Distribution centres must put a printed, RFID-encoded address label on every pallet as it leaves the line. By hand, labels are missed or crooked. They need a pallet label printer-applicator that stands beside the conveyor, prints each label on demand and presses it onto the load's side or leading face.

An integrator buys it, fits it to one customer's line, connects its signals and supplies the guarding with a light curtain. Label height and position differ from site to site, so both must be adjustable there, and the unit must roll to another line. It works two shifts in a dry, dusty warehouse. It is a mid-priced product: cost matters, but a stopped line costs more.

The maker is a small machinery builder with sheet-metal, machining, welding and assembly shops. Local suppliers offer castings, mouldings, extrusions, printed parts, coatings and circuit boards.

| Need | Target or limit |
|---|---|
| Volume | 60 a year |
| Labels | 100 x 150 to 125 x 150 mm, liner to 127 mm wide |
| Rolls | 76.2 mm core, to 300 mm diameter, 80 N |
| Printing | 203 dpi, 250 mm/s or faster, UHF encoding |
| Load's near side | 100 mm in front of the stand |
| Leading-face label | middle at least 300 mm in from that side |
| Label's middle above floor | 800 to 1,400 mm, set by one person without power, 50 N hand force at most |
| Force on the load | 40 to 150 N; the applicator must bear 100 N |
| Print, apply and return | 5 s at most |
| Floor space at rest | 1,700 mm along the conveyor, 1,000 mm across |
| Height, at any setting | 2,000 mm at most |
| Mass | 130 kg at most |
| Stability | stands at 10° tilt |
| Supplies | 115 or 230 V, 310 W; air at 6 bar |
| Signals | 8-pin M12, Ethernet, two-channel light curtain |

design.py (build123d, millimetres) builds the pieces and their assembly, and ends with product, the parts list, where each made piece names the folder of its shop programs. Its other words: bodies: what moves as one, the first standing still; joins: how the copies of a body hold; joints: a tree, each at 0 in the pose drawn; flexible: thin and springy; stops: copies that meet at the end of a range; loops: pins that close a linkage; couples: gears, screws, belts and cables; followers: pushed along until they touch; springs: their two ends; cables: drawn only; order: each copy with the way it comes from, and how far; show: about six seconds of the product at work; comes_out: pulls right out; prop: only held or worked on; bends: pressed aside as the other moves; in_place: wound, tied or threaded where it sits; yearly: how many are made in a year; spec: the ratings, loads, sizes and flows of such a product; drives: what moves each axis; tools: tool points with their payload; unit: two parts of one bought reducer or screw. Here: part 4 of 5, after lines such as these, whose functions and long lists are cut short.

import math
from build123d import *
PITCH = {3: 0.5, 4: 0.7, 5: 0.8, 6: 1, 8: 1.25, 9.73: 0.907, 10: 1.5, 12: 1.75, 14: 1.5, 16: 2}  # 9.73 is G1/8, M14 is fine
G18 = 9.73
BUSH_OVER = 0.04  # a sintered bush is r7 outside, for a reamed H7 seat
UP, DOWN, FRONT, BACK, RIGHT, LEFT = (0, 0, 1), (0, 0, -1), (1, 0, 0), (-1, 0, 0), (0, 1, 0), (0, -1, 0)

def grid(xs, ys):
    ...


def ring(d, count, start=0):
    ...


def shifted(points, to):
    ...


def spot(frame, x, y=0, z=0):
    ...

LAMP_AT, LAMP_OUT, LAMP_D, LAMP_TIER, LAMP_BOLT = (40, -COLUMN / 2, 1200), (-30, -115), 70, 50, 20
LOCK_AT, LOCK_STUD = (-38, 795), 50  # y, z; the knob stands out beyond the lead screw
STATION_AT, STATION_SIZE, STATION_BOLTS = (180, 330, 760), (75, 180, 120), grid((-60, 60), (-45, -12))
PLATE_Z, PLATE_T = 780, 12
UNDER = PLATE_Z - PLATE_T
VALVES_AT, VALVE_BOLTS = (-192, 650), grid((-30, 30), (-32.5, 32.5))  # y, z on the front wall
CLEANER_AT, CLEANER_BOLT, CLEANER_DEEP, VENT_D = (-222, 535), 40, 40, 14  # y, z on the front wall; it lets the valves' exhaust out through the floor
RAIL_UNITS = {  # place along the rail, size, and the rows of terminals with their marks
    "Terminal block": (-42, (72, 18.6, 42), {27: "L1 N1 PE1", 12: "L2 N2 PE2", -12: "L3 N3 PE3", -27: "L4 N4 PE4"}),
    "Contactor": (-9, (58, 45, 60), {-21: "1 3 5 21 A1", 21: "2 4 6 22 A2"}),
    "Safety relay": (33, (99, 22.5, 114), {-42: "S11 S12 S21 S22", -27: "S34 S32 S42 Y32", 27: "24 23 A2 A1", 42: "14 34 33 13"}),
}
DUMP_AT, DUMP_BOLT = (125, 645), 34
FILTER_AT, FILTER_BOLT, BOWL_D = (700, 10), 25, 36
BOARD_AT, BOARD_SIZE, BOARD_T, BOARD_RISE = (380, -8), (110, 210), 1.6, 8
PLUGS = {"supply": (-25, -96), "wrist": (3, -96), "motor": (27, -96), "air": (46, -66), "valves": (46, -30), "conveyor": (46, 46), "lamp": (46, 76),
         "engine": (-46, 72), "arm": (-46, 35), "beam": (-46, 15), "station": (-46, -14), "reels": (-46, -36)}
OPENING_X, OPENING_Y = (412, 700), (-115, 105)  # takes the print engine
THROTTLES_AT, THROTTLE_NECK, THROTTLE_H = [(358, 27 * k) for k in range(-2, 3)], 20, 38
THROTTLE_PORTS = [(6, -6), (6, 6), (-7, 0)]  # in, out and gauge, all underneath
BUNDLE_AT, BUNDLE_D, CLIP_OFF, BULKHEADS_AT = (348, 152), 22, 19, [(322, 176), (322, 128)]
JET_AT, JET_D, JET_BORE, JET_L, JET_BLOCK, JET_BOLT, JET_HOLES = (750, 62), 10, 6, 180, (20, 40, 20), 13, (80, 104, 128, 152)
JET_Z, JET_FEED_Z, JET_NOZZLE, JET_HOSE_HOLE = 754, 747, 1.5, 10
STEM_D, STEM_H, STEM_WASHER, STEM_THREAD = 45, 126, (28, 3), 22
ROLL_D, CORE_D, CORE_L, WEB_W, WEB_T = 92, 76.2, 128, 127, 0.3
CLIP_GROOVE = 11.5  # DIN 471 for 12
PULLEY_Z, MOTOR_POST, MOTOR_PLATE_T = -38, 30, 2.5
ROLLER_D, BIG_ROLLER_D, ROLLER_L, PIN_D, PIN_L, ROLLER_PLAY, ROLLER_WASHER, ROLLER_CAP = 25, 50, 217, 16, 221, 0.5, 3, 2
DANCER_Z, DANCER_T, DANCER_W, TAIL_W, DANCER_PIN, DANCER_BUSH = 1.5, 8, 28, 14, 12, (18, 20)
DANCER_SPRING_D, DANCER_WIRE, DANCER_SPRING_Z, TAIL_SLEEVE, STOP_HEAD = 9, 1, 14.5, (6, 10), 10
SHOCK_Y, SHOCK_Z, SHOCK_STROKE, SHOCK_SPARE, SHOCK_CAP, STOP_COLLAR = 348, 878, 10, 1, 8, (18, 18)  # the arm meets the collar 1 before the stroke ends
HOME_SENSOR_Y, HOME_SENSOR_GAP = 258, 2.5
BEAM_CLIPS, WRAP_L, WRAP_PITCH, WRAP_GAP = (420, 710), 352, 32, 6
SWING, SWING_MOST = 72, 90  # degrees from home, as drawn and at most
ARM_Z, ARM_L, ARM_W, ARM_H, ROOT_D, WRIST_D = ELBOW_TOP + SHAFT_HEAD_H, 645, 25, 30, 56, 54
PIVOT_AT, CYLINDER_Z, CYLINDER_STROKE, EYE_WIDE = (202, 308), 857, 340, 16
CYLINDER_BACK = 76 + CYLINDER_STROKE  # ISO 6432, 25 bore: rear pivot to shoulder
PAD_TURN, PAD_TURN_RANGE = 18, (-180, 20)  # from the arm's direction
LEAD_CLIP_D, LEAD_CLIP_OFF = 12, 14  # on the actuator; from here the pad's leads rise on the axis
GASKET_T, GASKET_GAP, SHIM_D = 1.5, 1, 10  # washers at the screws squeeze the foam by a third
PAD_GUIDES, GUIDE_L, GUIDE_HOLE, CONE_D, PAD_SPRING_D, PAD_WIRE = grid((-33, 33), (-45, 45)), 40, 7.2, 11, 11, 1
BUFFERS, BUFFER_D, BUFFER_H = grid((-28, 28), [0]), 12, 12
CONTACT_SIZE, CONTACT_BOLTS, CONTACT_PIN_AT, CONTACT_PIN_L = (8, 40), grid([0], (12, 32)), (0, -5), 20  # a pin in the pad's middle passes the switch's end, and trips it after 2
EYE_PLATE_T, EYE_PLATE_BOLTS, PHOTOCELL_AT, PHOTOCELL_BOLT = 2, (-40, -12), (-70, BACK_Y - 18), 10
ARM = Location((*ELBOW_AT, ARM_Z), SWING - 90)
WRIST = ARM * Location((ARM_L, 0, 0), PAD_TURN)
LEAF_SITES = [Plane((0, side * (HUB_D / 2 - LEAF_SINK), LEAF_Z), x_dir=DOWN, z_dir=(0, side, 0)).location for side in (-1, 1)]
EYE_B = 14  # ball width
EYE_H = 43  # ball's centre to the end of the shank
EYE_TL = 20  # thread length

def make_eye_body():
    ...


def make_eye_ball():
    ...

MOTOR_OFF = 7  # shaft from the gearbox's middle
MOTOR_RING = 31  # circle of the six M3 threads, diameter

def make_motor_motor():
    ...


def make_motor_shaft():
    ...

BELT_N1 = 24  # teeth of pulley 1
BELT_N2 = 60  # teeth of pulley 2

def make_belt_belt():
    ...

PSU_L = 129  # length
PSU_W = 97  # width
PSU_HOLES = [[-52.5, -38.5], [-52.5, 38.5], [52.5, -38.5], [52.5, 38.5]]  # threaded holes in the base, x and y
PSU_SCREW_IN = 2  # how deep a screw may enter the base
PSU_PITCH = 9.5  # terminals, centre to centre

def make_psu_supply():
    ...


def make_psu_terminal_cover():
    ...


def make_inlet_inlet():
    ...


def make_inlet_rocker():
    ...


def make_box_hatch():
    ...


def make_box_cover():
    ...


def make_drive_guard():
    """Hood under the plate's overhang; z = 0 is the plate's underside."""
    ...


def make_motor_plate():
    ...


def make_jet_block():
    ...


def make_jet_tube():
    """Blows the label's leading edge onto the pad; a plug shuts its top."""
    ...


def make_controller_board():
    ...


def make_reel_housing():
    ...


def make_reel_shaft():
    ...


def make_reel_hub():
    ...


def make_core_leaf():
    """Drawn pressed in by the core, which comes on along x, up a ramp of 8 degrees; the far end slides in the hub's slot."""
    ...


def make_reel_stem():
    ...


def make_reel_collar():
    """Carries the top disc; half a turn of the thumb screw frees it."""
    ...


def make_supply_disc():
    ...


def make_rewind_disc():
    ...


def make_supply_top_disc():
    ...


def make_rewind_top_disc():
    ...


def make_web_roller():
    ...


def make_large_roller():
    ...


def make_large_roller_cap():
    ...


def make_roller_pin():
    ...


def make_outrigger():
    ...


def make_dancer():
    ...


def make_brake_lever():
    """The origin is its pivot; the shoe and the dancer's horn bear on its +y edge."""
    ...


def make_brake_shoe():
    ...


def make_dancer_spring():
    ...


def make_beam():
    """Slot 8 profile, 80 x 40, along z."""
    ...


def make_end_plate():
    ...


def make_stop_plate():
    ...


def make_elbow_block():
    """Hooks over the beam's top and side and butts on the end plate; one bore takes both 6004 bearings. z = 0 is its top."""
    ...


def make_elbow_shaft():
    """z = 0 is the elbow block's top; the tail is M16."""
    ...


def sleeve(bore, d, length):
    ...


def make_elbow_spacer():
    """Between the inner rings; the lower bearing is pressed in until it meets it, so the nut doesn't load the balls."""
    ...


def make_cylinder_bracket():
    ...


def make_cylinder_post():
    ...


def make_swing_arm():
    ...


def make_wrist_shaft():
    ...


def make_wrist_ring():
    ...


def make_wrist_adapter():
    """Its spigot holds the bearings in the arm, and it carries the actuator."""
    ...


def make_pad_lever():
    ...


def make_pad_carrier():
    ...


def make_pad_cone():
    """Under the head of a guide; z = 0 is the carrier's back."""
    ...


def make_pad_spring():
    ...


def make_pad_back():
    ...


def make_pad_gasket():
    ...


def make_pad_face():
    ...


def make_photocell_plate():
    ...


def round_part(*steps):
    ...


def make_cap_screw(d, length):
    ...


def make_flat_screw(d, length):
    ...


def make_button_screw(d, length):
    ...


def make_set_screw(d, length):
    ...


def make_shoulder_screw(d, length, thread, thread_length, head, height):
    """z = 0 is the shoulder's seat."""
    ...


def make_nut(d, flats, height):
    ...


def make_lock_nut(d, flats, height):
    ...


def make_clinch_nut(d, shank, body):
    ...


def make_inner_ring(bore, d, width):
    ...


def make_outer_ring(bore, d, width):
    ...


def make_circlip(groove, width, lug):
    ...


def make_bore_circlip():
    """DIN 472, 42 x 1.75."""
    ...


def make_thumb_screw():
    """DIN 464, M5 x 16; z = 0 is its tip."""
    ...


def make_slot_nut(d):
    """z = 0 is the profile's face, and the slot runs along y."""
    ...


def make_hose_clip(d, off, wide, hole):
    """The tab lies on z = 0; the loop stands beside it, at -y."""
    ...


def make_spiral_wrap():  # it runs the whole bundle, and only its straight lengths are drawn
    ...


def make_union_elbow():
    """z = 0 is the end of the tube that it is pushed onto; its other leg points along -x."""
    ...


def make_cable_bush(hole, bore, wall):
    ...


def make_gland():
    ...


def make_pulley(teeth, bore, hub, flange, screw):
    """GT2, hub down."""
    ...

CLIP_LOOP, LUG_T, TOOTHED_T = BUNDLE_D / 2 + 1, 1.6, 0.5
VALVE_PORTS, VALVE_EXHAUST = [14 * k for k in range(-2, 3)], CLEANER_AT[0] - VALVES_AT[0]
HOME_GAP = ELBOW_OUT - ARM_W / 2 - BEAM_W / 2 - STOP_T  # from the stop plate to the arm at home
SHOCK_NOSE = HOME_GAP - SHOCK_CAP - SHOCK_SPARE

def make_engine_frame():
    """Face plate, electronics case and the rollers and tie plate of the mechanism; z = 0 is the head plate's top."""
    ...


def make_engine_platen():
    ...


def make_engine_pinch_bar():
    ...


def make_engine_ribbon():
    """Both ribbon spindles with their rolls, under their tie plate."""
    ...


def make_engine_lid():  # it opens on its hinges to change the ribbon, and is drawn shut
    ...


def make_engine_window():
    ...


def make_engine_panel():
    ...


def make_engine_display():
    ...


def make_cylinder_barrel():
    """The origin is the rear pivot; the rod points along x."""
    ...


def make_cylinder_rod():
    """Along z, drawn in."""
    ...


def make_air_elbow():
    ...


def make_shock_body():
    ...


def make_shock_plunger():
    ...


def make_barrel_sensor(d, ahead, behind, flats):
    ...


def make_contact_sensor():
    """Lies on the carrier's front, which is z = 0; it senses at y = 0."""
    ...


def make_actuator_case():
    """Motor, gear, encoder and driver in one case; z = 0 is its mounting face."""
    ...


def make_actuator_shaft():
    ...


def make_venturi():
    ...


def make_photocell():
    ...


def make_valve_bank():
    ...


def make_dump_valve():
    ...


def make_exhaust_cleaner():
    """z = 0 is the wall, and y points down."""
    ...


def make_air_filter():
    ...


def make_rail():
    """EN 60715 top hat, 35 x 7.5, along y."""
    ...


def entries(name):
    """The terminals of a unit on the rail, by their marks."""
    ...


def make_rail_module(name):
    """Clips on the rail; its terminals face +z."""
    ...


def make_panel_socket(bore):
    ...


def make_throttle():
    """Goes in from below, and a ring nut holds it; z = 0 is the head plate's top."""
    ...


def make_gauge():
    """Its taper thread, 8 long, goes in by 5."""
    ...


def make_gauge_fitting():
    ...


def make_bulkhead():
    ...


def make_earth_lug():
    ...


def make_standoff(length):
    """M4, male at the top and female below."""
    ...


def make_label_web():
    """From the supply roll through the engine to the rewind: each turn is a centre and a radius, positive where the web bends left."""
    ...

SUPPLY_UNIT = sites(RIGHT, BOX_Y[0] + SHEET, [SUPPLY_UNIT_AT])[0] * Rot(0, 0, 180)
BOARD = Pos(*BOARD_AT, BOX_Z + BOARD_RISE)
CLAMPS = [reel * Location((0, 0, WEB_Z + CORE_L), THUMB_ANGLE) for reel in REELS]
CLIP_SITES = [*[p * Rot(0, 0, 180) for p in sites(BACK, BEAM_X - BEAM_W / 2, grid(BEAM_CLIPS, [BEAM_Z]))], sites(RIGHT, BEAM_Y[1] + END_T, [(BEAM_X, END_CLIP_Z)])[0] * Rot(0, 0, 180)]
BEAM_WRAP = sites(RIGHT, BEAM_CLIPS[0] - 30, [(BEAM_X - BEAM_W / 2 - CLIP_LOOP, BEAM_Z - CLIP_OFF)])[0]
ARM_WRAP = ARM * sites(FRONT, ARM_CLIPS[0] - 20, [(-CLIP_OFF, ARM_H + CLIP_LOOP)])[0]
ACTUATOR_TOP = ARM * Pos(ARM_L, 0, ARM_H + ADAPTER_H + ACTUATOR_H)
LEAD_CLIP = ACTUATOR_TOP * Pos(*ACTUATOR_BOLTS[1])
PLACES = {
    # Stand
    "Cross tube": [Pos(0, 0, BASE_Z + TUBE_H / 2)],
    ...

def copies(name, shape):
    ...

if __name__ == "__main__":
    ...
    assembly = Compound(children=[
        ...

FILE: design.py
        *copies("Box cover", make_box_cover()),  # Box cover
        *copies("Box nut", make_clinch_nut(5, 6.4, 8.7)),  # Box nut
        *copies("Box screw", make_flat_screw(5, 16)),  # Box screw
        *copies("Cover nut", make_clinch_nut(4, 5.4, 7.9)),  # Cover nut
        *copies("Cover screw", make_button_screw(4, 6)),  # Cover screw
        *copies("Box hatch", make_box_hatch()),  # Box hatch
        *copies("Hatch nut", make_clinch_nut(4, 5.4, 7.9)),  # Hatch nut
        *copies("Hatch screw", make_button_screw(4, 6)),  # Hatch screw
        *copies("Valve bank", make_valve_bank()),  # Valve bank
        *copies("Dump valve", make_dump_valve()),  # Dump valve
        *copies("Exhaust cleaner", make_exhaust_cleaner()),  # Exhaust cleaner
        *copies("Valve screw", make_button_screw(4, 10)),  # Valve screw
        *copies("Rail", make_rail()),  # Rail
        *copies("Rail screw", make_button_screw(4, 8)),  # Rail screw
        *copies("Rail nut", make_nut(4, 7, 3.2)),  # Rail nut
        *copies("Safety relay", make_rail_module("Safety relay")),  # Safety relay
        *copies("Contactor", make_rail_module("Contactor")),  # Contactor
        *copies("Terminal block", make_rail_module("Terminal block")),  # Terminal block
        *copies("Power supply", make_psu_supply()),  # Power supply
        *copies("Terminal cover", make_psu_terminal_cover()),  # Terminal cover
        *copies("Supply washer", sleeve(3.2, 9, 0.8)),  # Supply washer
        *copies("Supply screw", make_button_screw(3, 4)),  # Supply screw
        *copies("Mains inlet", make_inlet_inlet()),  # Mains inlet
        *copies("Mains rocker", make_inlet_rocker()),  # Mains rocker
        *copies("Earth stud", make_button_screw(4, 10)),  # Earth stud
        *copies("Earth washer", sleeve(4.3, 8, TOOTHED_T)),  # Earth washer
        *copies("Earth lug", make_earth_lug()),  # Earth lug
        *copies("Earth nut", make_nut(4, 7, 3.2)),  # Earth nut
        *copies("Earth screw", make_button_screw(4, 10)),  # Earth screw
        *copies("Signal socket", make_panel_socket(8)),  # Signal socket
        *copies("Data socket", make_panel_socket(8)),  # Data socket
        *copies("Air inlet", make_panel_socket(11.4)),  # Air inlet
        *copies("Panel nut", make_nut(16, 19, 3)),  # Panel nut
        *copies("Cable gland", make_gland()),  # Cable gland
        *copies("Air filter", make_air_filter()),  # Air filter
        *copies("Filter screw", make_button_screw(4, 10)),  # Filter screw
        *copies("Board standoff", sleeve(3, 4.2, BOARD_RISE)),  # Board standoff
        *copies("Controller board", make_controller_board()),  # Controller board
        *copies("Board screw", make_button_screw(3, 6)),  # Board screw
        *copies("Air knob", make_throttle()),  # Air knob
        *copies("Knob nut", sleeve(THROTTLE_NECK, 25, 4)),  # Knob nut
        *copies("Air gauge", make_gauge()),  # Air gauge
        *copies("Gauge fitting", make_gauge_fitting()),  # Gauge fitting
        *copies("Bulkhead", make_bulkhead()),  # Bulkhead
        *copies("Bundle bush", make_cable_bush(30, 24, PLATE_T)),  # Bundle bush
        *copies("Jet hose bush", make_cable_bush(JET_HOSE_HOLE, 7, 5)),  # Jet hose bush
        *copies("Engine frame", make_engine_frame()),  # Engine frame
        *copies("Engine lid", make_engine_lid()),  # Engine lid
        *copies("Engine window", make_engine_window()),  # Engine window
        *copies("Engine ribbon", make_engine_ribbon()),  # Engine ribbon
        *copies("Engine panel", make_engine_panel()),  # Engine panel
        *copies("Engine display", make_engine_display()),  # Engine display
        *copies("Engine pinch bar", make_engine_pinch_bar()),  # Engine pinch bar
        *copies("Engine platen", make_engine_platen()),  # Engine platen
        *copies("Engine screw", make_cap_screw(5, 16)),  # Engine screw
        *copies("Jet block", make_jet_block()),  # Jet block
        *copies("Jet block screw", make_cap_screw(4, 30)),  # Jet block screw
        *copies("Jet tube", make_jet_tube()),  # Jet tube
        *copies("Jet plug", round_part((0, -8), (JET_BORE - 0.1, -8), (JET_BORE - 0.1, 0), (JET_D, 0), (JET_D, 2), (0, 2))),  # Jet plug
        *copies("Jet elbow", make_union_elbow()),  # Jet elbow
        *copies("Jet set screw", make_set_screw(4, 5)),  # Jet set screw
        *copies("Reel housing", make_reel_housing()),  # Reel housing
        *copies("Housing screw", make_button_screw(5, 16)),  # Housing screw
        *copies("Reel bearing outer ring", make_outer_ring(12, 28, 8)),  # Reel bearing outer ring
        *copies("Reel bearing inner ring", make_inner_ring(12, 28, 8)),  # Reel bearing inner ring
        *copies("Supply bearing outer ring", make_outer_ring(12, 32, 10)),  # Supply bearing outer ring
        *copies("Supply bearing inner ring", make_inner_ring(12, 32, 10)),  # Supply bearing inner ring
        *copies("Backstop outer ring", make_outer_ring(12, 32, 10)),  # Backstop outer ring
        *copies("Backstop inner ring", make_inner_ring(12, 32, 10)),  # Backstop inner ring
        *copies("Reel shaft", make_reel_shaft()),  # Reel shaft
        *copies("Reel circlip", make_circlip(CLIP_GROOVE, 1.8, 3.3)),  # Reel circlip
        *copies("Reel hub", make_reel_hub()),  # Reel hub
        *copies("Hub set screw", make_set_screw(6, 25)),  # Hub set screw
        *copies("Core leaf", make_core_leaf()),  # Core leaf
        *copies("Leaf screw", make_button_screw(3, 6)),  # Leaf screw
        *copies("Supply disc", make_supply_disc()),  # Supply disc
        *copies("Rewind disc", make_rewind_disc()),  # Rewind disc
        *copies("Disc screw", make_flat_screw(3, 10)),  # Disc screw
        *copies("Reel stem", make_reel_stem()),  # Reel stem
        *copies("Stem washer", sleeve(9, *STEM_WASHER)),  # Stem washer
        *copies("Stem screw", make_cap_screw(8, 140)),  # Stem screw
        *copies("Label roll", sleeve(CORE_D, ROLL_D, CORE_L)),  # Label roll
        *copies("Supply top disc", make_supply_top_disc()),  # Supply top disc
        *copies("Rewind top disc", make_rewind_top_disc()),  # Rewind top disc
        *copies("Reel collar", make_reel_collar()),  # Reel collar
        *copies("Collar screw", make_button_screw(4, 12)),  # Collar screw
        *copies("Thumb screw", make_thumb_screw()),  # Thumb screw
        *copies("Reel switch", make_barrel_sensor(8, 22, PLATE_T, 13)),  # Reel switch
        *copies("Rewind pulley", make_pulley(BELT_N2, 8, 20, 42, 4)),  # Rewind pulley
        *copies("Pulley set screw", make_set_screw(4, 6)),  # Pulley set screw
        *copies("Motor post", make_standoff(MOTOR_POST)),  # Motor post
        *copies("Motor plate", make_motor_plate()),  # Motor plate
        *copies("Motor plate screw", make_button_screw(4, 10)),  # Motor plate screw
        *copies("Rewind motor", make_motor_motor()),  # Rewind motor
        *copies("Motor shaft", make_motor_shaft()),  # Motor shaft
        *copies("Motor screw", make_cap_screw(3, 5)),  # Motor screw
        *copies("Motor pulley", make_pulley(BELT_N1, 6, 16, 19, 3)),  # Motor pulley
        *copies("Pinion set screw", make_set_screw(3, 5)),  # Pinion set screw
        *copies("Rewind belt", make_belt_belt()),  # Rewind belt
        *copies("Drive guard", make_drive_guard()),  # Drive guard
        *copies("Guard screw", make_button_screw(4, 10)),  # Guard screw
        *copies("Outrigger", make_outrigger()),  # Outrigger
        *copies("Roller pin", make_roller_pin()),  # Roller pin
        *copies("Pin screw", make_flat_screw(8, 25)),  # Pin screw
        *copies("Arm pin screw", make_flat_screw(8, 20)),  # Arm pin screw
        *copies("Roller washer", sleeve(17, 30, ROLLER_WASHER)),  # Roller washer
        *copies("Large roller", make_large_roller()),  # Large roller
        *copies("Web roller", make_web_roller()),  # Web roller
        *copies("Large roller cap", make_large_roller_cap()),  # Large roller cap
        *copies("Roller cap", sleeve(6.6, 22, ROLLER_CAP)),  # Roller cap
        *copies("Roller screw", make_button_screw(6, 12)),  # Roller screw
        *copies("Dancer", make_dancer()),  # Dancer
        *copies("Brake lever", make_brake_lever()),  # Brake lever
        *copies("Brake shoe", make_brake_shoe()),  # Brake shoe
        *copies("Dancer bush", sleeve(DANCER_PIN, DANCER_BUSH[0] + BUSH_OVER, DANCER_BUSH[1])),  # Dancer bush
        *copies("Dancer pivot", make_shoulder_screw(DANCER_PIN, DANCER_BUSH[1] + 0.2, 10, 16, 18, 9)),  # Dancer pivot
        *copies("Dancer stop", make_cap_screw(6, 12)),  # Dancer stop
        *copies("Dancer nut", make_nut(10, 16, 5)),  # Dancer nut
        *copies("Anchor nut", make_nut(4, 7, 3.2)),  # Anchor nut
        *copies("Tail sleeve", sleeve(4.2, *TAIL_SLEEVE)),  # Tail sleeve
        *copies("Tail screw", make_button_screw(4, 16)),  # Tail screw
        *copies("Anchor screw", make_button_screw(4, 30)),  # Anchor screw
        *copies("Dancer spring", make_dancer_spring()),  # Dancer spring
        *copies("Label web", make_label_web()),  # Label web
        *copies("Beam", make_beam()),  # Beam
        *copies("Slot nut", make_slot_nut(8)),  # Slot nut
        *copies("Clip nut", make_slot_nut(6)),  # Clip nut
        *copies("Beam washer", sleeve(8.4, 16, 1.6)),  # Beam washer
        *copies("Beam screw", make_cap_screw(8, 25)),  # Beam screw
        *copies("End plate", make_end_plate()),  # End plate
        *copies("End screw", make_cap_screw(8, 25)),  # End screw
        *copies("Stop plate", make_stop_plate()),  # Stop plate
        *copies("Stop screw", make_cap_screw(8, 20)),  # Stop screw
        *copies("Shock absorber", make_shock_body()),  # Shock absorber
        *copies("Shock plunger", make_shock_plunger()),  # Shock plunger
        *copies("Stop collar", sleeve(14, *STOP_COLLAR)),  # Stop collar
        *copies("Home sensor", make_barrel_sensor(12, HOME_GAP - HOME_SENSOR_GAP, 35, 17)),  # Home sensor
        *copies("Elbow block", make_elbow_block()),  # Elbow block
        *copies("Elbow screw", make_cap_screw(8, 25)),  # Elbow screw
        *copies("Elbow bearing outer ring", make_outer_ring(20, 42, 12)),  # Elbow bearing outer ring
        *copies("Elbow bearing inner ring", make_inner_ring(20, 42, 12)),  # Elbow bearing inner ring
        *copies("Elbow circlip", make_bore_circlip()),  # Elbow circlip
        *copies("Elbow shaft", make_elbow_shaft()),  # Elbow shaft
        *copies("Elbow spacer", make_elbow_spacer()),  # Elbow spacer
        *copies("Elbow nut", make_lock_nut(16, 24, 14.8)),  # Elbow nut
        *copies("Beam clip", make_hose_clip(BUNDLE_D, CLIP_OFF, 15, 6.4)),  # Beam clip
        *copies("Beam wrap", make_spiral_wrap()),  # Beam wrap
        *copies("Beam clip screw", make_button_screw(6, 12)),  # Beam clip screw
        *copies("Cylinder bracket", make_cylinder_bracket()),  # Cylinder bracket
        *copies("Bracket screw", make_cap_screw(6, 20)),  # Bracket screw
        *copies("Cylinder post", make_cylinder_post()),  # Cylinder post
        *copies("Post screw", make_flat_screw(10, 25)),  # Post screw
        *copies("Cylinder pivot", make_shoulder_screw(8, EYE_WIDE + 0.2, 6, 11, 13, 5.5)),  # Cylinder pivot
        *copies("Cylinder barrel", make_cylinder_barrel()),  # Cylinder barrel
        *copies("Cylinder rod", make_cylinder_rod()),  # Cylinder rod
        *copies("Port elbow", make_air_elbow()),  # Port elbow
        *copies("Rod nut", make_nut(10, 16, 5)),  # Rod nut
        *copies("Rod end", make_eye_body()),  # Rod end
        *copies("Rod end ball", make_eye_ball()),  # Rod end ball
        *copies("Rod spacer", sleeve(10.2, 14, ARM_Z - CYLINDER_Z - EYE_B / 2)),  # Rod spacer
        *copies("Rod screw", make_cap_screw(10, 40)),  # Rod screw
        *copies("Swing arm", make_swing_arm()),  # Swing arm
        *copies("Arm screw", make_cap_screw(6, 45)),  # Arm screw
        *copies("Arm clip", make_hose_clip(BUNDLE_D, CLIP_OFF, 15, 6.4)),  # Arm clip
        *copies("Arm wrap", make_spiral_wrap()),  # Arm wrap
        *copies("Arm clip screw", make_button_screw(6, 12)),  # Arm clip screw
        *copies("Venturi", make_venturi()),  # Venturi
        *copies("Venturi screw", make_cap_screw(4, 30)),  # Venturi screw
        *copies("Wrist bearing outer ring", make_outer_ring(15, 32, 9)),  # Wrist bearing outer ring
        *copies("Wrist bearing inner ring", make_inner_ring(15, 32, 9)),  # Wrist bearing inner ring
        *copies("Wrist ring", make_wrist_ring()),  # Wrist ring
        *copies("Wrist shaft", make_wrist_shaft()),  # Wrist shaft
        *copies("Wrist circlip", make_circlip(14.3, 2.2, 3.6)),  # Wrist circlip
        *copies("Wrist adapter", make_wrist_adapter()),  # Wrist adapter
        *copies("Actuator case", make_actuator_case()),  # Actuator case
        *copies("Actuator shaft", make_actuator_shaft()),  # Actuator shaft
        *copies("Lead clip", make_hose_clip(LEAD_CLIP_D, LEAD_CLIP_OFF, 9, 4.3)),  # Lead clip
        *copies("Actuator screw", make_cap_screw(4, 70)),  # Actuator screw
        *copies("Pad lever", make_pad_lever()),  # Pad lever
        *copies("Lever screw", make_flat_screw(5, 20)),  # Lever screw
        *copies("Pad carrier", make_pad_carrier()),  # Pad carrier
        *copies("Carrier washer", sleeve(6.4, 12, 1.6)),  # Carrier washer
        *copies("Carrier screw", make_cap_screw(6, 16)),  # Carrier screw
        *copies("Contact sensor", make_contact_sensor()),  # Contact sensor
        *copies("Contact screw", make_flat_screw(3, 12)),  # Contact screw
        *copies("Contact pin", make_standoff(CONTACT_PIN_L)),  # Contact pin
        *copies("Pad buffer", round_part((0, -BUFFER_H), (BUFFER_D - 2, -BUFFER_H), (BUFFER_D, 1 - BUFFER_H), (BUFFER_D, 0), (4, 0), (4, 6), (0, 6))),  # Pad buffer
        *copies("Pad spring", make_pad_spring()),  # Pad spring
        *copies("Pad guide", make_shoulder_screw(6, GUIDE_L, 5, 9.5, 10, 4.5)),  # Pad guide
        *copies("Pad cone", make_pad_cone()),  # Pad cone
        *copies("Pad back", make_pad_back()),  # Pad back
        *copies("Pad gasket", make_pad_gasket()),  # Pad gasket
        *copies("Gasket shim", sleeve(5.3, SHIM_D, GASKET_GAP)),  # Gasket shim
        *copies("Pad face", make_pad_face()),  # Pad face
        *copies("Face screw", make_flat_screw(4, 16)),  # Face screw
        *copies("Vacuum elbow", make_air_elbow()),  # Vacuum elbow
        *copies("Photocell plate", make_photocell_plate()),  # Photocell plate
        *copies("Photocell plate screw", make_button_screw(4, 8)),  # Photocell plate screw
        *copies("Photocell", make_photocell()),  # Photocell
        *copies("Photocell screw", make_button_screw(3, 8)),  # Photocell screw
    ])


# ---- Product

STEEL, SHAFT_STEEL, STAINLESS, ACETAL = "mild steel S235", "alloy steel 42CrMo4", "stainless steel 303", "acetal (POM)"
ALUMINIUM, SHEET_ALUMINIUM = "aluminium 6061-T6", "aluminium 5052-H32"
GREY, DARK, OLIVE, BLACK, BRIGHT, BRIGHT_STEEL = "#343735 paint", "#1b1c1b paint", "#6a7066 paint", "black anodised", "aluminium", "stainless steel"
CASTOR = "swivel castor, stem or bolt hole 75 x 25, M12 x 25, brake, 60 kg"
THRUST = "thrust ball bearing 51102, 15 x 28 x 9"
LEAD_SCREW = "lead screw Tr20 x 4 with machined ends and bronze flange nut, self-locking"
CRANK = "crank handle 125, bore 15, with revolving grip"
LAMP = "signal tower 70, red, amber and green, LED 24 V 0.1 A, M20 x 1.5 stem"
STATION = "push-button station 24 V with emergency stop (2 NC), reset, feed and start"
PSU = "enclosed power supply 24 V 108 W, 4.5 A, 129 x 97 x 30"
INLET = "IEC appliance inlet with switch and fuse, C14, 10 A, snap-in, 1.5 mm"
ENGINE = "thermal transfer print engine, 6 inch, 203 dpi, 305 mm/s, with UHF RFID encoder and platen stepper motor, 115 to 230 V 200 W"
GEAR_MOTOR = "gear motor 37 mm, 24 V, 200 rpm, 0.18 N m"
SHOCK_UNIT = "shock absorber M14 x 1.5, 10 mm stroke, spring return"
AIR_CYLINDER = "round air cylinder 25 x 340, cushioned, magnetic piston with reed switch, 295 N at 6 bar"
ROD_EYE = "female rod end M10 x 1.25, bore 10, 14 kN"
WRAP = "spiral hose wrap 22"
BACKSTOP = "one-way ball bearing CSK12, 12 x 32 x 10, 9 N m"
ACTUATOR = "servo actuator 52 x 46, 24 V 2 A peak, 10:1 planetary, 1.5 N m rated, 4 N m peak, absolute encoder, RS-485"


def made(folder, material, finish):
    return {"folder": folder, "material": material, "finish": finish}


def stock(name):
    return {"bought": name}


def plated(name):
    return {"bought": name, "finish": "zinc steel"}


def unit(name, material, finish, grams, *threads):
    return {"bought": name, "material": material, "finish": finish, "grams": grams, **({"threads": list(threads)} if threads else {})}


def male(d, z0, z1, pitch=None):
    return {"male": True, "d": d, "pitch": pitch or PITCH[d], "from": [0, 0, z0], "to": [0, 0, z1]}


def female(d, start, end, pitch=None):
    return {"male": False, "d": d, "pitch": pitch or PITCH[d], "from": start, "to": end}


def holes(d, points, z0, z1, pitch=None):
    return [female(d, (*p, z0), (*p, z1), pitch) for p in points]


def every(*names):
    return [f"{name}-{k + 1}" for name in names for k in range(len(PLACES[name]))]


def some(name, *numbers):
    return [f"{name}-{k}" for k in numbers]


def nth(k, *names):
    return [f"{name}-{k}" for name in names]


def way(frame, direction):
    return tuple(Vector(spot(frame, *direction)) - frame.position)


def put(what, direction=None, travel=30):
    names = what if isinstance(what, list) else [what] if what[0] == "@" or what[-1].isdigit() else every(what)
    return {"put": names, "from": direction, "travel": travel} if direction else {"put": names}


def along(what, *moves):
    """Put in by several straight moves, listed from its place outward as a way and a length."""
    return {**put(what), "path": [tuple(Vector(direction) * length) for direction, length in moves]}


def group(name, *steps):
    return {"group": name, "steps": list(steps)}


def joined(names, other, how):
    return [[name, other, how] for name in names]


def hinge(name, on, moves, at, axis=UP, **more):
    return {"name": name, "type": "hinge", "on": on, "moves": moves, "at": at, "axis": axis, **more}


def slide(name, on, moves, at, axis, reach, **more):
    return {"name": name, "type": "slide", "on": on, "moves": moves, "at": at, "axis": axis, "range": reach, **more}


def cable(d, finish, *points):
    """A point is a place on the head, a place and the way that the cable runs there, or a body, a place and a way."""
    points = [p if isinstance(p[0], str) else ("head", *p) if len(p) == 2 else ("head", p, None) for p in points]
    ways = [p[2] or tuple((Vector(points[k + 1][1]) - Vector(points[k - 1][1])).normalized()) for k, p in enumerate(points)]
    return {"d": d, "finish": finish, "through": [[body, at, direction] for (body, at, _), direction in zip(points, ways)]}


def on(body, frame, at, direction=None):
    return body, spot(frame, *at), direction and way(frame, direction)


def strand(k):
    """One of the six lines that lie round the middle of the bundle, from the plate to the end of the arm's wrap."""
    side, points = Vector(FRONT), []
    for body, at, direction in BUNDLE:
        ahead = Vector(direction).normalized()
        side = (side - ahead * side.dot(ahead)).normalized()
        points.append((body, tuple(Vector(at) + side.rotate(Axis((0, 0, 0), ahead), 60 * k) * 6), tuple(ahead)))
    return points


def over_wrist(side, up):
    """Through the clip on the actuator and up the wrist's axis; from there on a lead needs the same length at any turn of the pad."""
    return [on("arm", LEAD_CLIP, (0, side - LEAD_CLIP_OFF, LEAD_CLIP_D / 2 + 1 + up), FRONT), on("arm", ACTUATOR_TOP, (2 - up, side, 25), UP)]


def plug(name, pin=0):
    return on("head", BOARD, (PLUGS[name][0] + pin, PLUGS[name][1], BOARD_T + 9), UP)


def entry(name, mark):
    return spot(PLACES[name][0], *entries(name)[mark], RAIL_UNITS[name][1][2] - 4)


def terminal(mark):
    return entry("Terminal block", mark)


def contactor(mark):
    return entry("Contactor", mark)


def relay(mark):
    return entry("Safety relay", mark)


def into(at, above=16):
    """Down into a terminal."""
    return [((*at[:2], at[2] + above), DOWN), (at, DOWN)]


def link(d, colour, a, b):
    """A wire that arches from one terminal to another."""
    top = max(a[2], b[2]) + 12
    return cable(d, colour, (a, UP), ((*a[:2], top), UP), *into(b, top - b[2]))


def from_supply(k):
    """Out of a terminal of the power supply: L, N, earth, -, -, +, +."""
    y = 3 - PSU_W / 2 + (k + 0.5) * PSU_PITCH
    return [on("head", SUPPLY_UNIT, (PSU_L / 2 + out, y, 15), FRONT) for out in (-2, 12)]


def to_knob(k):
    """Up from a port of the valve bank, back along the engine's side, and up into a regulator."""
    lane, (x, y) = OPENING_Y[0] - 9 - 7 * k, shifted(THROTTLE_PORTS, THROTTLES_AT[k])[0]
    return [on("head", PLACES["Valve bank"][0], (VALVE_PORTS[4 - k], -57, 11), LEFT), ((690, VALVES_AT[0] + VALVE_PORTS[4 - k], 738), BACK), ((590, lane, 738), BACK), ((440, lane, 725), BACK),
            ((378 + 7 * k, -105, 697 - 7 * k), RIGHT), ((378 + 7 * k, y - 35, 697 - 7 * k), RIGHT), ((x, y, KNOB_PORTS_Z), UP)]


def from_knob(k):
    """Down from a regulator and along under the row."""
    x, y = shifted(THROTTLE_PORTS, THROTTLES_AT[k])[1]
    return [((x, y, KNOB_PORTS_Z), DOWN), ((x, y, 676 + 7 * k), DOWN), ((x, y + 24, 652 + 7 * k), RIGHT), ((x, 95, 652 + 7 * k), RIGHT)]


def lug(k, direction):
    """The barrel of an earth lug."""
    return on("head", PLACES["Earth lug"][k], (13, 0, 2.15), direction)


def out_of(place):
    """Through a cable gland from inside."""
    return [on("head", place, (0, 0, z), UP) for z in (-10, 27)]


def reel_steps(k, name, disc):
    return group(name + " hub", put(f"Reel hub-{k}"), put(disc, UP, 120), put(some("Disc screw", k, k + 2, k + 4), UP),
                 *[put(f"{part}-{k + 2 * n}", way(p, UP), 15) for n, p in enumerate(LEAF_SITES) for part in ("Core leaf", "Leaf screw")], put(f"Reel stem-{k}", UP), put(f"Stem washer-{k}", UP), put(f"Stem screw-{k}", UP, 145))


def lid_steps(k, name, disc):
    return group(name + " lid", put(f"Reel collar-{k}"), put(disc, DOWN), put(some("Collar screw", k, k + 2, k + 4), DOWN), put(f"Thumb screw-{k}", way(CLAMPS[k - 1], FRONT)))


def lever_steps(k, name, lever, *steps):
    return group(name, put(lever), *steps, put(f"Tail sleeve-{k}", UP), put(f"Tail screw-{k}", UP))


def bearing(name, k):
    return nth(k, name + " outer ring", name + " inner ring")


def spindle_steps(k, name, lower):
    """The upper bearing goes onto the shaft by its inner ring and into the housing by its outer; the lower is pressed on both rings at once."""
    return [group(name + " shaft", put(f"Reel shaft-{k}"), put(bearing("Reel bearing", k), DOWN, 100)),
            group(name + " spindle", put(f"Reel housing-{k}"), put(f"@{name} shaft", UP, 100), put(bearing(lower, 1), DOWN, 40), put(f"Reel circlip-{k}", DOWN, 30))]


def on_reel(k):
    return nth(k, *REEL_PARTS) + [name for n in (0, 2, 4) for name in nth(k + n, "Disc screw", "Collar screw")] + [name for n in (0, 2) for name in nth(k + n, "Core leaf", "Leaf screw")]


def on_pin(k):
    return nth(k, "Roller pin", "Roller washer", "Roller screw") + [f"Roller cap-{k - 1}" if k > 1 else "Large roller cap-1"]


EARTH_PARTS = ("Earth washer", "Earth lug", "Earth nut")
LEVER_PARTS = ("Dancer pivot", "Dancer nut", "Tail sleeve", "Tail screw")
REEL_PARTS = ("Reel bearing inner ring", "Reel shaft", "Reel circlip", "Reel hub", "Hub set screw", "Reel stem", "Stem washer", "Stem screw", "Label roll", "Reel collar", "Thumb screw")
REEL_BEARINGS = [("Reel bearing", 1, 1), ("Supply bearing", 1, 1), ("Reel bearing", 2, 2), ("Backstop", 1, 2)]  # name, copy, reel
ROLLERS = ["Large roller-1", *every("Web roller")]
OUT, IN = way(WRIST, RIGHT), way(WRIST, LEFT)  # toward the load, and away from it
HOME = {"swing": -SWING, "pad turn": -PAD_TURN}
HOSE, CORD, YELLOW = "black plastic", "black rubber", "#e2c51c plastic"
LIVE, NEUTRAL, EARTH, PLUS, MINUS = "brown plastic", "blue plastic", "green plastic", "red plastic", "black plastic"
KNOB_PORTS_Z = UNDER - THROTTLE_H - 10
STOP_CORES, GUARD_CORES = ((350, -112, 632), LEFT), ((362, -112, 618), LEFT)  # where the sheaths of two cables end, over the safety relay
BUNDLE = [("head", (*BUNDLE_AT, UNDER - 10), UP), ("head", (*BUNDLE_AT, PLATE_Z + 10), UP), ("head", (382, 200, 845), (2, 3, 0)), ("head", (456, 305, 805), (2, 3, -2)),
          on("head", BEAM_WRAP, (0, 0, 0), UP), on("head", BEAM_WRAP, (0, 0, WRAP_L), UP), ("head", (481, 838, 810), (0, 2, 1)), ("head", (508, 870, 835), (3, 0.5, 1)), on("head", CLIP_SITES[2], (0, -CLIP_OFF, CLIP_LOOP), BACK),
          ("head", (611, 883, 860), (2, 0.5, 1.5)), ("head", (646, 875, 925), (0.5, -1, 2)), on("arm", ARM, (18, 25, 98), (1, -2, 0)), on("arm", ARM, (45, -12, 68), (2, -1, -3)),
          on("arm", ARM_WRAP, (0, 0, 0), UP), on("arm", ARM_WRAP, (0, 0, WRAP_L), UP)]

product = {
    "name": "Pallet label printer-applicator",
    "yearly": 60,
    "pieces": {
        "Cross tube": made("cross_tube", STEEL, GREY),
        "Leg tube": made("leg_tube", STEEL, GREY),
        "Castor pad": made("castor_pad", STEEL, GREY),
        "Front foot": made("front_foot", STEEL, GREY),
        "Rear foot": made("rear_foot", STEEL, GREY),
        "Column seat": made("column_seat", STEEL, GREY),
        "Tube plug": unit("ribbed tube plug 100 x 50", "LDPE", "black plastic", 25),
        "Castor head": unit(CASTOR, "zinc steel", "zinc steel", 69, male(12, 0, 25)),
        "Castor fork": unit(CASTOR, "zinc steel", "zinc steel", 156),
        "Castor wheel": unit(CASTOR, "rubber", "dark grey rubber", 101),
        "Column foot": made("column_foot", STEEL, GREY),
        "Column": made("column", STEEL, GREY),
        "Column cap": made("column_cap", STEEL, GREY),
        "Foot screw": plated("ISO4762 M10x25"),
        "Guide bar": made("guide_bar", ALUMINIUM, BLACK),
        "Guide screw": plated("ISO10642 M5x20"),
        "Screw step": made("screw_step", ALUMINIUM, BLACK),
        "Step screw": plated("ISO4762 M8x70"),
        "Screw bush": unit("sintered bronze flanged bush 15 x 19 x 16, flange 23 x 2", "sintered bronze", "bronze", 13),
        "Top plate": made("top_plate", STEEL, GREY),
        "Top screw": plated("ISO10642 M8x25"),
        "Thrust seat": unit(THRUST, "bearing steel 100Cr6", "ground steel", 8.9),
        "Thrust balls": unit(THRUST, "bearing steel 100Cr6", "bright steel", 6),
        "Thrust washer": unit(THRUST, "bearing steel 100Cr6", "ground steel", 9.1),
        "Lead screw": unit(LEAD_SCREW, "steel C45", "bright steel", 2450),
        "Screw collar": made("screw_collar", STAINLESS, BRIGHT_STEEL),
        "Crank": unit(CRANK, "zinc", "black paint", 240),
        "Crank grip": unit(CRANK, "PA6", "black plastic", 40),
        "Cross pin": unit("hardened dowel pin ISO 8734 6 x 28", "bearing steel 100Cr6", "ground steel", 6.2),
        "Lamp bracket": unit("hollow swivel wall bracket, M20 x 1.5 socket", "PA6", "black plastic", 140, *holes(20, [LAMP_OUT], 13, 1, 1.5)),
        "Lamp base": unit(LAMP, "PA6", "black plastic", 80, male(20, -32, -22, 1.5)),
        "Green lens": unit(LAMP, "PC", "#17692f plastic", 70),
        "Amber lens": unit(LAMP, "PC", "#e0660f plastic", 70),
        "Red lens": unit(LAMP, "PC", "#a3140f plastic", 70),
        "Lamp cap": unit(LAMP, "PA6", "black plastic", 30),
        "Lamp screw": plated("ISO7380 M5x16"),
        "Column gland": stock("GLAND M16"),
        "Lamp cable bush": unit("ribbed cable bush for a 12 mm hole, bore 8", "PA6", "black plastic", 0.7),
        "Carriage plate": made("carriage_plate", STEEL, DARK),
        "Yoke rib": made("yoke_rib", STEEL, DARK),
        "Nut shelf": made("nut_shelf", STEEL, DARK),
        "Yoke tube": made("yoke_tube", STEEL, DARK),
        "Yoke cheek": made("yoke_cheek", STEEL, DARK),
        "Gib": made("gib", ACETAL, "black plastic"),
        "Gib keeper": made("gib_keeper", STEEL, "blackened steel"),
        "Gib screw": plated("ISO4762 M8x40"),
        "Lead nut": unit(LEAD_SCREW, "phosphor bronze", "bronze", 330),
        "Nut screw": plated("ISO4762 M6x25"),
        "Lock knob": unit("star knob 40, M8 x 50 with a nylon tip", "PA6", "black plastic", 45, male(8, 0, LOCK_STUD)),
        "Station hanger": made("station_hanger", STEEL, DARK),
        "Hanger screw": plated("ISO4762 M6x16"),
        "Station case": unit(STATION, "PC-ABS", "#1c1d1c plastic", 520, *[female(4, (0, y, z), (-11, y, z)) for y, z in STATION_BOLTS]),
        "Stop button": unit(STATION, "PA6", "red plastic", 15),
        "Station screw": plated("ISO7380 M4x12"),
        "Head plate": made("head_plate", ALUMINIUM, BRIGHT),
        "Head washer": stock("ISO7089 M8"),
        "Head screw": plated("ISO7380 M8x25"),
        "Box shell": made("box_shell", SHEET_ALUMINIUM, OLIVE),
        "Box floor": made("box_floor", SHEET_ALUMINIUM, OLIVE),
        "Box cover": made("box_cover", SHEET_ALUMINIUM, OLIVE),
        "Box nut": stock("CLINCH M5"),
        "Box screw": plated("ISO10642 M5x16"),
        "Cover nut": stock("CLINCH M4"),
        "Cover screw": plated("ISO7380 M4x6"),
        "Box hatch": made("box_hatch", SHEET_ALUMINIUM, OLIVE),
        "Hatch nut": stock("CLINCH M4"),
        "Hatch screw": plated("ISO7380 M4x6"),
        "Valve bank": unit("valve manifold, 5 solenoid valves 24 V 0.4 W: 5/3 open centre, 2/2 across its exhaust throttle, three 3/2; ducted exhaust, push-in 6", "aluminium", "aluminium", 780, *holes(4, VALVE_BOLTS, 0, 10)),
        "Dump valve": unit("soft-start and dump solenoid valve G1/4, 24 V 2 W, with pressure switch", "aluminium", "aluminium", 310, *holes(4, grid([0], (-DUMP_BOLT, DUMP_BOLT)), 0, 10)),
        "Exhaust cleaner": unit("exhaust silencer with oil trap, two push-in 8 inlets, piped outlet", "PA6", "black plastic", 110, *holes(4, grid([0], (-CLEANER_BOLT, CLEANER_BOLT)), 0, 10)),
        "Valve screw": plated("ISO7380 M4x10"),
        "Rail": unit("top-hat rail 35 x 7.5, 130 long", "zinc steel", "zinc steel", 43),
        "Rail screw": plated("ISO7380 M4x8"),
        "Rail nut": stock("ISO4032 M4"),
        "Safety relay": unit("safety relay 24 V, two-channel inputs for stop button and light curtain, monitored reset, 3 contacts 6 A, 16 terminals, rail clip", "PA6", "yellow plastic", 190),
        "Contactor": unit("mini contactor, coil 24 V 0.1 A with suppressor, 3 poles 9 A and a mirror contact, safe separation to 400 V, rail clip", "PA6", "grey plastic", 200),
        "Terminal block": unit("three finger-safe four-wire rail terminals 2.5 mm2, 24 A: live, neutral and earth, rail clip", "PA6", "grey plastic", 40),
        "Power supply": unit(PSU, "aluminium", "aluminium", 340, *holes(3, PSU_HOLES, 0, PSU_SCREW_IN)),
        "Terminal cover": unit(PSU, "PC", "clear", 2),
        "Supply washer": unit("large washer ISO 7093 M3", "zinc steel", "zinc steel", 0.35),
        "Supply screw": plated("ISO7380 M3x4"),
        "Mains inlet": unit(INLET, "PA6", "black plastic", 27),
        "Mains rocker": unit(INLET, "PC", "red plastic", 1.5),
        "Earth stud": plated("ISO7380 M4x10"),
        "Earth washer": unit("serrated lock washer DIN 6798 A M4", "zinc steel", "zinc steel", 0.15),
        "Earth lug": unit("bare ring terminal 2.5 mm2, M4", "copper, tinned", "tin", 1.2),
        "Earth nut": stock("ISO4032 M4"),
        "Earth screw": plated("ISO7380 M4x10"),
        "Signal socket": unit("M12 panel socket, 8 pins, keyed, M16 x 1.5 thread", "brass", "nickel", 22, male(16, -14, 0, 1.5)),
        "Data socket": unit("M12 panel socket for Ethernet, 4 pins, D-coded, M16 x 1.5 thread", "brass", "nickel", 22, male(16, -14, 0, 1.5)),
        "Air inlet": unit("bulkhead air fitting G1/4 to push-in 8, M16 x 1.5 thread", "brass", "nickel", 28, male(16, -14, 0, 1.5)),
        "Panel nut": unit("lock nut M16 x 1.5", "brass", "nickel", 3, *holes(16, [(0, 0)], 0, 3, 1.5)),
        "Cable gland": stock("GLAND M16"),

        "Air filter": unit("air filter G1/4, 5 um, metal bowl with drain, 10 bar", "aluminium", "stainless steel", 300, *holes(4, grid([0], (-FILTER_BOLT, FILTER_BOLT)), 0, 10)),
        "Filter screw": plated("ISO7380 M4x10"),
        "Board standoff": stock("STANDOFF M3x8"),
        "Controller board": made("controller_board", "FR4", "green"),
        "Board screw": plated("ISO7380 M3x6"),
        "Air knob": unit("miniature panel regulator, neck M20 x 1.5, push-in 6, 6 and 4 underneath, with backflow and locking knob", "aluminium", "black plastic", 60, male(THROTTLE_NECK, 0, 6, 1.5)),
        "Knob nut": unit("panel ring nut M20 x 1.5", "acetal (POM)", "black plastic", 1, *holes(THROTTLE_NECK, [(0, 0)], 0, 4, 1.5)),
        "Air gauge": unit("miniature pressure gauge 23, 0 to 10 bar, 1/8 back entry", "brass", "#9fb2d6 plastic", 15, male(G18, -5, 3)),
        "Gauge fitting": unit("straight push-in fitting G1/8 to 4", "brass", "nickel", 13, male(G18, -6, 0)),
        "Bulkhead": unit("bulkhead push-in union 6, M14 x 1.5", "PBT", "black plastic", 14, male(14, -24, 0)),
        "Bundle bush": unit("ribbed cable bush for a 30 mm hole, bore 24", "PA6", "black plastic", 4),
        "Jet hose bush": unit("ribbed cable bush for a 10 mm hole, bore 7", "PA6", "black plastic", 0.5),
        "Engine frame": unit(ENGINE, "aluminium", "#a9a9a4 paint", 13200),
        "Engine lid": unit(ENGINE, "PC-ABS", "#232526 plastic", 700),
        "Engine window": unit(ENGINE, "PC", "#2b2f33 clear", 90),
        "Engine ribbon": unit(ENGINE, "PA6", "black plastic", 1100),
        "Engine panel": unit(ENGINE, "PC-ABS", "#7d8078 plastic", 300),
        "Engine display": unit(ENGINE, "glass", "#3f8f3a plastic", 20),
        "Engine pinch bar": unit(ENGINE, "steel", "#8a7058 paint", 400),
        "Engine platen": unit(ENGINE, "steel", "black rubber", 190),
        "Engine screw": plated("ISO4762 M5x16"),
        "Jet block": made("jet_block", ALUMINIUM, BRIGHT),
        "Jet block screw": plated("ISO4762 M4x30"),
        "Jet tube": made("jet_tube", "stainless steel 304", BRIGHT_STEEL),
        "Jet plug": unit("end plug for tube 10 x 2", "PBT", "black plastic", 0.5),
        "Jet elbow": unit("push-in reducing elbow 10 to 6", "PBT", "black plastic", 8),
        "Jet set screw": plated("ISO4026 M4x5"),
        "Reel housing": made("reel_housing", ALUMINIUM, BRIGHT),
        "Housing screw": plated("ISO7380 M5x16"),
        "Reel bearing outer ring": stock("BEARING 6001"),
        "Reel bearing inner ring": stock("BEARING 6001"),
        "Supply bearing outer ring": stock("BEARING 6201"),
        "Supply bearing inner ring": stock("BEARING 6201"),
        "Backstop outer ring": unit(BACKSTOP, "bearing steel 100Cr6", "ground steel", 29),
        "Backstop inner ring": unit(BACKSTOP, "bearing steel 100Cr6", "ground steel", 11),
        "Reel shaft": made("reel_shaft", SHAFT_STEEL, "nickel"),
        "Reel circlip": unit("shaft circlip DIN 471 12 x 1", "spring steel", "blackened steel", 0.5),
        "Reel hub": made("reel_hub", ALUMINIUM, BRIGHT),
        "Hub set screw": plated("ISO4026 M6x25"),
        "Core leaf": {**made("core_leaf", "stainless spring steel 301", BRIGHT_STEEL), "flexible": True},
        "Leaf screw": plated("ISO7380 M3x6"),
        "Supply disc": made("supply_disc", "aluminium 5052-H32", "#85797a paint"),
        "Rewind disc": made("rewind_disc", "aluminium 5052-H32", "#a7bdd2 paint"),
        "Disc screw": plated("ISO10642 M3x10"),
        "Reel stem": made("reel_stem", ACETAL, "black plastic"),
        "Stem washer": unit("extra large washer ISO 7094 M8", "stainless steel 304", "stainless steel", 13),
        "Stem screw": plated("ISO4762 M8x140"),
        "Label roll": {**unit("label roll 127 wide on a 76.2 core", "card", "white", 150), "prop": True},
        "Supply top disc": made("supply_top_disc", "acrylic", "#625d5c plastic"),
        "Rewind top disc": made("rewind_top_disc", "acrylic", "#8d9094 clear"),
        "Reel collar": made("reel_collar", ALUMINIUM, BRIGHT),
        "Collar screw": plated("ISO7380 M4x12"),
        "Thumb screw": unit("knurled thumb screw DIN 464 M5 x 16", STAINLESS, BRIGHT_STEEL, 16, male(5, 0, 16)),
        "Reel switch": unit("inductive proximity switch M8 x 1, 24 V, 4 mm on all metals", "stainless steel", "stainless steel", 12, male(8, -PLATE_T, 0, 1)),
        "Rewind pulley": unit("timing pulley GT2, 60 teeth, 6 mm belt, bore 8", "aluminium 6061", "aluminium", 31.5, female(4, (4, 0, 3.5), (10, 0, 3.5))),
        "Pulley set screw": plated("ISO4026 M4x6"),
        "Motor post": unit("hexagon standoff M4 x 30, male and female", "brass", "nickel", 10, male(4, 0, 8), *holes(4, [(0, 0)], -MOTOR_POST, 10 - MOTOR_POST)),
        "Motor plate": made("motor_plate", STEEL, "zinc steel"),
        "Motor plate screw": plated("ISO7380 M4x10"),
        "Rewind motor": unit(GEAR_MOTOR, "steel", "zinc steel", 153, *holes(3, shifted(ring(MOTOR_RING, 6, 30), (0, -MOTOR_OFF)), 0, -3)),
        "Motor shaft": unit(GEAR_MOTOR, "steel", "steel", 7),
        "Motor screw": plated("ISO4762 M3x5"),
        "Motor pulley": unit("timing pulley GT2, 24 teeth, 6 mm belt, bore 6", "aluminium 6061", "aluminium", 7, female(3, (3, 0, 3.5), (8, 0, 3.5))),
        "Pinion set screw": plated("ISO4026 M3x5"),
        "Rewind belt": {**unit("timing belt round-tooth 2 mm, 6 wide, endless, 280 long, 140 teeth", "rubber", "black rubber", 2.1), "flexible": True},
        "Drive guard": made("drive_guard", SHEET_ALUMINIUM, "#706c4e paint"),
        "Guard screw": plated("ISO7380 M4x10"),
        "Outrigger": made("outrigger", ALUMINIUM, BLACK),
        "Roller pin": made("roller_pin", ALUMINIUM, BRIGHT),
        "Pin screw": plated("ISO10642 M8x25"),
        "Arm pin screw": plated("ISO10642 M8x20"),
        "Roller washer": unit("nylon washer M16, 17 x 30 x 3", "PA6", "black plastic", 1.6),
        "Large roller": made("large_roller", ACETAL, "black plastic"),
        "Web roller": made("web_roller", ACETAL, "black plastic"),
        "Large roller cap": made("large_roller_cap", SHEET_ALUMINIUM, BRIGHT),
        "Roller cap": unit("extra large washer ISO 7094 M6", "stainless steel 304", "stainless steel", 5.4),
        "Roller screw": plated("ISO7380 M6x12"),
        "Dancer": made("dancer", ALUMINIUM, BLACK),
        "Brake lever": made("brake_lever", ALUMINIUM, BLACK),
        "Brake shoe": made("brake_shoe", "cork", "cork"),
        "Dancer bush": unit("sintered bronze bush 12 x 18 x 20", "sintered bronze", "bronze", 19),
        "Dancer pivot": unit("shoulder screw ISO 7379 12 x 20, M10", "alloy steel", "blackened steel", 42, male(10, -16, 0)),
        "Dancer stop": plated("ISO4762 M6x12"),
        "Dancer nut": stock("ISO4035 M10"),
        "Anchor nut": stock("ISO4032 M4"),
        "Tail sleeve": unit("spacer sleeve 4.2 x 6 x 10", "brass", "nickel", 1.2),
        "Tail screw": plated("ISO7380 M4x16"),
        "Anchor screw": plated("ISO7380 M4x30"),
        "Dancer spring": made("dancer_spring", "spring steel", "bright steel"),
        "Label web": {**unit("label web 127 wide on its liner", "card", "white", 40), "prop": True, "flexible": True},
        "Beam": made("beam", "aluminium 6063-T6", BRIGHT),
        "Slot nut": unit("slot nut, slot 8, M8", "zinc steel", "zinc steel", 14, *holes(8, [(0, 0)], -1.5, -11)),
        "Clip nut": unit("slot nut, slot 8, M6", "zinc steel", "zinc steel", 15, *holes(6, [(0, 0)], -1.5, -11)),
        "Beam washer": stock("ISO7089 M8"),
        "Beam screw": plated("ISO4762 M8x25"),
        "End plate": made("end_plate", ALUMINIUM, BRIGHT),
        "End screw": plated("ISO4762 M8x25"),
        "Stop plate": made("stop_plate", ALUMINIUM, BRIGHT),
        "Stop screw": plated("ISO4762 M8x20"),
        "Shock absorber": unit(SHOCK_UNIT, "steel", "blackened steel", 65, male(14, -62, SHOCK_NOSE)),
        "Shock plunger": unit(SHOCK_UNIT, "steel", "black plastic", 6),
        "Stop collar": unit("stop collar M14 x 1.5, 18 x 18", "steel", "blackened steel", 15, *holes(14, [(0, 0)], 0, STOP_COLLAR[1])),
        "Home sensor": unit("inductive proximity switch M12 x 1, 24 V, 4 mm on all metals", "brass", "#d8b43a plastic", 25, male(12, -35, 0, 1)),
        "Elbow block": made("elbow_block", ALUMINIUM, BRIGHT),
        "Elbow screw": plated("ISO4762 M8x25"),
        "Elbow bearing outer ring": stock("BEARING 6004"),
        "Elbow bearing inner ring": stock("BEARING 6004"),
        "Elbow circlip": unit("bore circlip DIN 472 42 x 1.75", "spring steel", "blackened steel", 5.4),
        "Elbow shaft": made("elbow_shaft", SHAFT_STEEL, "nickel"),
        "Elbow spacer": made("elbow_spacer", ALUMINIUM, BRIGHT),
        "Elbow nut": stock("ISO7040 M16"),
        "Beam clip": unit("P-clip 22, hole 6.4", "PA6", "black plastic", 3),
        "Beam wrap": unit(WRAP, "HDPE", "black plastic", 19),
        "Beam clip screw": plated("ISO7380 M6x12"),
        "Cylinder bracket": made("cylinder_bracket", ALUMINIUM, BRIGHT),
        "Bracket screw": plated("ISO4762 M6x20"),
        "Cylinder post": made("cylinder_post", STAINLESS, BRIGHT_STEEL),
        "Post screw": plated("ISO10642 M10x25"),
        "Cylinder pivot": unit("shoulder screw ISO 7379 8 x 16, M6", "alloy steel", "blackened steel", 13, male(6, -11, 0)),
        "Cylinder barrel": unit(AIR_CYLINDER, "stainless steel 304 and aluminium", "stainless steel", 350, *holes(G18, grid((20.5, CYLINDER_BACK - 8.5), [0]), 15, 9)),
        "Cylinder rod": unit(AIR_CYLINDER, "stainless steel", "chrome", 285, male(10, CYLINDER_BACK + 28, CYLINDER_BACK + 50, 1.25)),
        "Port elbow": unit("push-in elbow G1/8 to 6, with supply throttle and exhaust throttle", "brass", "nickel", 14, male(G18, -5, 0)),
        "Rod nut": stock("ISO4035 M10x1.25"),
        "Rod end": unit(ROD_EYE, "zinc steel", "zinc steel", 55, *holes(10, [(0, 0)], -EYE_H, EYE_TL - EYE_H, 1.25)),
        "Rod end ball": unit(ROD_EYE, "bearing steel", "chrome", 17),
        "Rod spacer": unit("spacer sleeve 10.2 x 14 x 6", "zinc steel", "zinc steel", 3.4),
        "Rod screw": plated("ISO4762 M10x40"),
        "Swing arm": made("swing_arm", ALUMINIUM, BRIGHT),
        "Arm screw": plated("ISO4762 M6x45"),
        "Arm clip": unit("P-clip 22, hole 6.4", "PA6", "black plastic", 3),
        "Arm wrap": unit(WRAP, "HDPE", "black plastic", 19),
        "Arm clip screw": plated("ISO7380 M6x12"),
        "Venturi": unit("vacuum ejector 1.5 nozzle, 65 l/min, with blow-off, vacuum switch 24 V and silencer", "aluminium", "aluminium", 110),
        "Venturi screw": plated("ISO4762 M4x30"),
        "Wrist bearing outer ring": stock("BEARING 6002"),
        "Wrist bearing inner ring": stock("BEARING 6002"),
        "Wrist ring": made("wrist_ring", ALUMINIUM, BRIGHT),
        "Wrist shaft": made("wrist_shaft", STAINLESS, BRIGHT_STEEL),
        "Wrist circlip": unit("shaft circlip DIN 471 15 x 1", "spring steel", "blackened steel", 0.7),
        "Wrist adapter": made("wrist_adapter", ALUMINIUM, BRIGHT),
        "Actuator case": unit(ACTUATOR, "aluminium", BRIGHT, 290),
        "Actuator shaft": unit(ACTUATOR, "steel", "steel", 40),
        "Lead clip": unit("P-clip 12, hole 4.3", "PA6", "black plastic", 1),
        "Actuator screw": plated("ISO4762 M4x70"),
        "Pad lever": made("pad_lever", ALUMINIUM, BRIGHT),
        "Lever screw": plated("ISO10642 M5x20"),
        "Pad carrier": made("pad_carrier", ALUMINIUM, BRIGHT),
        "Carrier washer": stock("ISO7089 M6"),
        "Carrier screw": plated("ISO4762 M6x16"),
        "Contact sensor": unit("inductive proximity switch 8 x 8 x 40, 24 V, 3 mm, sensing at its end", "brass", "nickel", 14, *holes(3, CONTACT_BOLTS, 0, -CONTACT_SIZE[0])),
        "Contact screw": plated("ISO10642 M3x12"),
        "Contact pin": unit("hexagon standoff M4 x 20, male and female", "zinc steel", "zinc steel", 6, male(4, 0, 8)),
        "Pad buffer": unit("rubber buffer 12 x 12, stud M4 x 6", "rubber", "black rubber", 3, male(4, 0, 6)),
        "Pad spring": made("pad_spring", "spring steel", "bright steel"),
        "Pad guide": unit("shoulder screw ISO 7379 6 x 40, M5", "alloy steel", "blackened steel", 13, male(5, -9.5, 0)),
        "Pad cone": made("pad_cone", STAINLESS, BRIGHT_STEEL),
        "Pad back": made("pad_back", ALUMINIUM, BLACK),
        "Pad gasket": made("pad_gasket", "foam", "black rubber"),
        "Gasket shim": stock("ISO7089 M5"),
        "Pad face": made("pad_face", ACETAL, "white plastic"),
        "Face screw": plated("ISO10642 M4x16"),
        "Vacuum elbow": unit("push-in elbow G1/8 to 6", "brass", "black plastic", 10, male(G18, -5, 0)),
        "Photocell plate": made("photocell_plate", "aluminium 5052-H32", BRIGHT),
        "Photocell plate screw": plated("ISO7380 M4x8"),
        "Photocell": unit("diffuse photoelectric sensor 24 V, 300 mm, M8 plug", "ABS", "#2a6fd0 plastic", 20, *holes(3, grid([0], (-PHOTOCELL_BOLT, PHOTOCELL_BOLT)), 0, 7)),
        "Photocell screw": plated("ISO7380 M3x8"),
    },
    "bodies": {
        "stand": ["Cross tube-1"],
        "cage": every("Thrust balls"),
        "screw": every("Thrust washer", "Lead screw", "Screw collar", "Crank", "Cross pin"),
        "grip": every("Crank grip"),
        "head": every("Carriage plate", "Yoke rib", "Nut shelf", "Yoke tube", "Yoke cheek", "Gib", "Gib keeper", "Gib screw", "Lead nut", "Nut screw", "Station hanger", "Hanger screw",
            "Station case", "Stop button", "Station screw", "Head plate", "Head washer", "Head screw", "Box shell", "Box floor", "Box cover", "Box nut", "Box screw", "Cover nut", "Cover screw",
            "Box hatch", "Hatch nut", "Hatch screw", "Valve bank", "Dump valve", "Exhaust cleaner", "Valve screw", "Rail", "Rail screw", "Rail nut", *RAIL_UNITS, "Power supply", "Terminal cover",
            "Supply washer", "Supply screw", "Mains inlet", "Mains rocker", "Earth stud", "Earth washer", "Earth lug", "Earth nut", "Earth screw", "Signal socket", "Data socket", "Air inlet", "Panel nut",
            "Cable gland", "Air filter", "Filter screw", "Board standoff", "Controller board", "Board screw", "Air knob", "Knob nut", "Air gauge", "Gauge fitting", "Bulkhead", "Bundle bush",
            "Jet hose bush", "Engine frame", "Engine lid", "Engine window", "Engine ribbon", "Engine panel", "Engine display", "Engine pinch bar", "Engine screw", "Jet block", "Jet block screw",
            "Jet tube", "Jet plug", "Jet elbow", "Jet set screw", "Reel housing", "Housing screw", "Reel bearing outer ring", "Supply bearing outer ring", "Backstop outer ring", "Reel switch",
            "Motor post", "Motor plate", "Motor plate screw", "Rewind motor", "Motor screw", "Rewind belt", "Drive guard", "Guard screw", "Pin screw", "Dancer bush", "Dancer stop", "Anchor nut",
            "Anchor screw", "Dancer spring", "Label web", "Beam", "Slot nut", "Clip nut", "Beam washer", "Beam screw", "End plate", "End screw", "Stop plate", "Stop screw",
            "Shock absorber", "Stop collar", "Home sensor", "Elbow block", "Elbow screw", "Elbow bearing outer ring", "Elbow circlip", "Beam clip", "Beam wrap", "Beam clip screw",
            "Cylinder bracket", "Bracket screw", "Cylinder post", "Post screw", "Cylinder pivot") + on_pin(1) + on_pin(2) + on_pin(3),
        "lock": every("Lock knob"),
        "platen": every("Engine platen"),
        "supply": every("Supply disc", "Supply top disc", "Supply bearing inner ring") + on_reel(1),
        "rewind": every("Rewind disc", "Rewind top disc", "Backstop inner ring", "Rewind pulley", "Pulley set screw") + on_reel(2),
        "pinion": every("Motor shaft", "Motor pulley", "Pinion set screw"),
        "dancer": every("Dancer") + nth(1, *LEVER_PARTS) + on_pin(5) + ["Arm pin screw-2"],
        "brake": every("Brake lever", "Brake shoe") + nth(2, *LEVER_PARTS),
        "outrigger": every("Outrigger") + nth(3, *LEVER_PARTS) + on_pin(4) + ["Arm pin screw-1"],
        "plunger": every("Shock plunger"),
        "arm": every("Elbow bearing inner ring", "Elbow shaft", "Elbow spacer", "Elbow nut", "Rod end ball", "Rod spacer", "Rod screw", "Swing arm", "Arm screw", "Arm clip", "Arm wrap",
            "Arm clip screw", "Venturi", "Venturi screw", "Wrist bearing outer ring", "Wrist ring", "Wrist adapter", "Actuator case", "Lead clip", "Actuator screw"),
        "barrel": every("Cylinder barrel", "Port elbow"),
        "rod": every("Cylinder rod", "Rod nut", "Rod end"),
        "wrist": every("Wrist bearing inner ring", "Wrist shaft", "Wrist circlip", "Actuator shaft", "Pad lever", "Lever screw", "Pad carrier", "Carrier washer", "Carrier screw",
            "Contact sensor", "Contact screw", "Pad buffer", "Pad spring"),
        "pad": every("Pad guide", "Pad cone", "Contact pin", "Pad back", "Pad gasket", "Gasket shim", "Pad face", "Face screw", "Vacuum elbow", "Photocell plate", "Photocell plate screw", "Photocell", "Photocell screw"),
        **{f"castor {k}": [f"Castor fork-{k}"] for k in (1, 2, 3)},
        **{f"wheel {k}": [f"Castor wheel-{k}"] for k in (1, 2, 3)},
        **{f"roller {k + 1}": [name] for k, name in enumerate(ROLLERS)},
    },
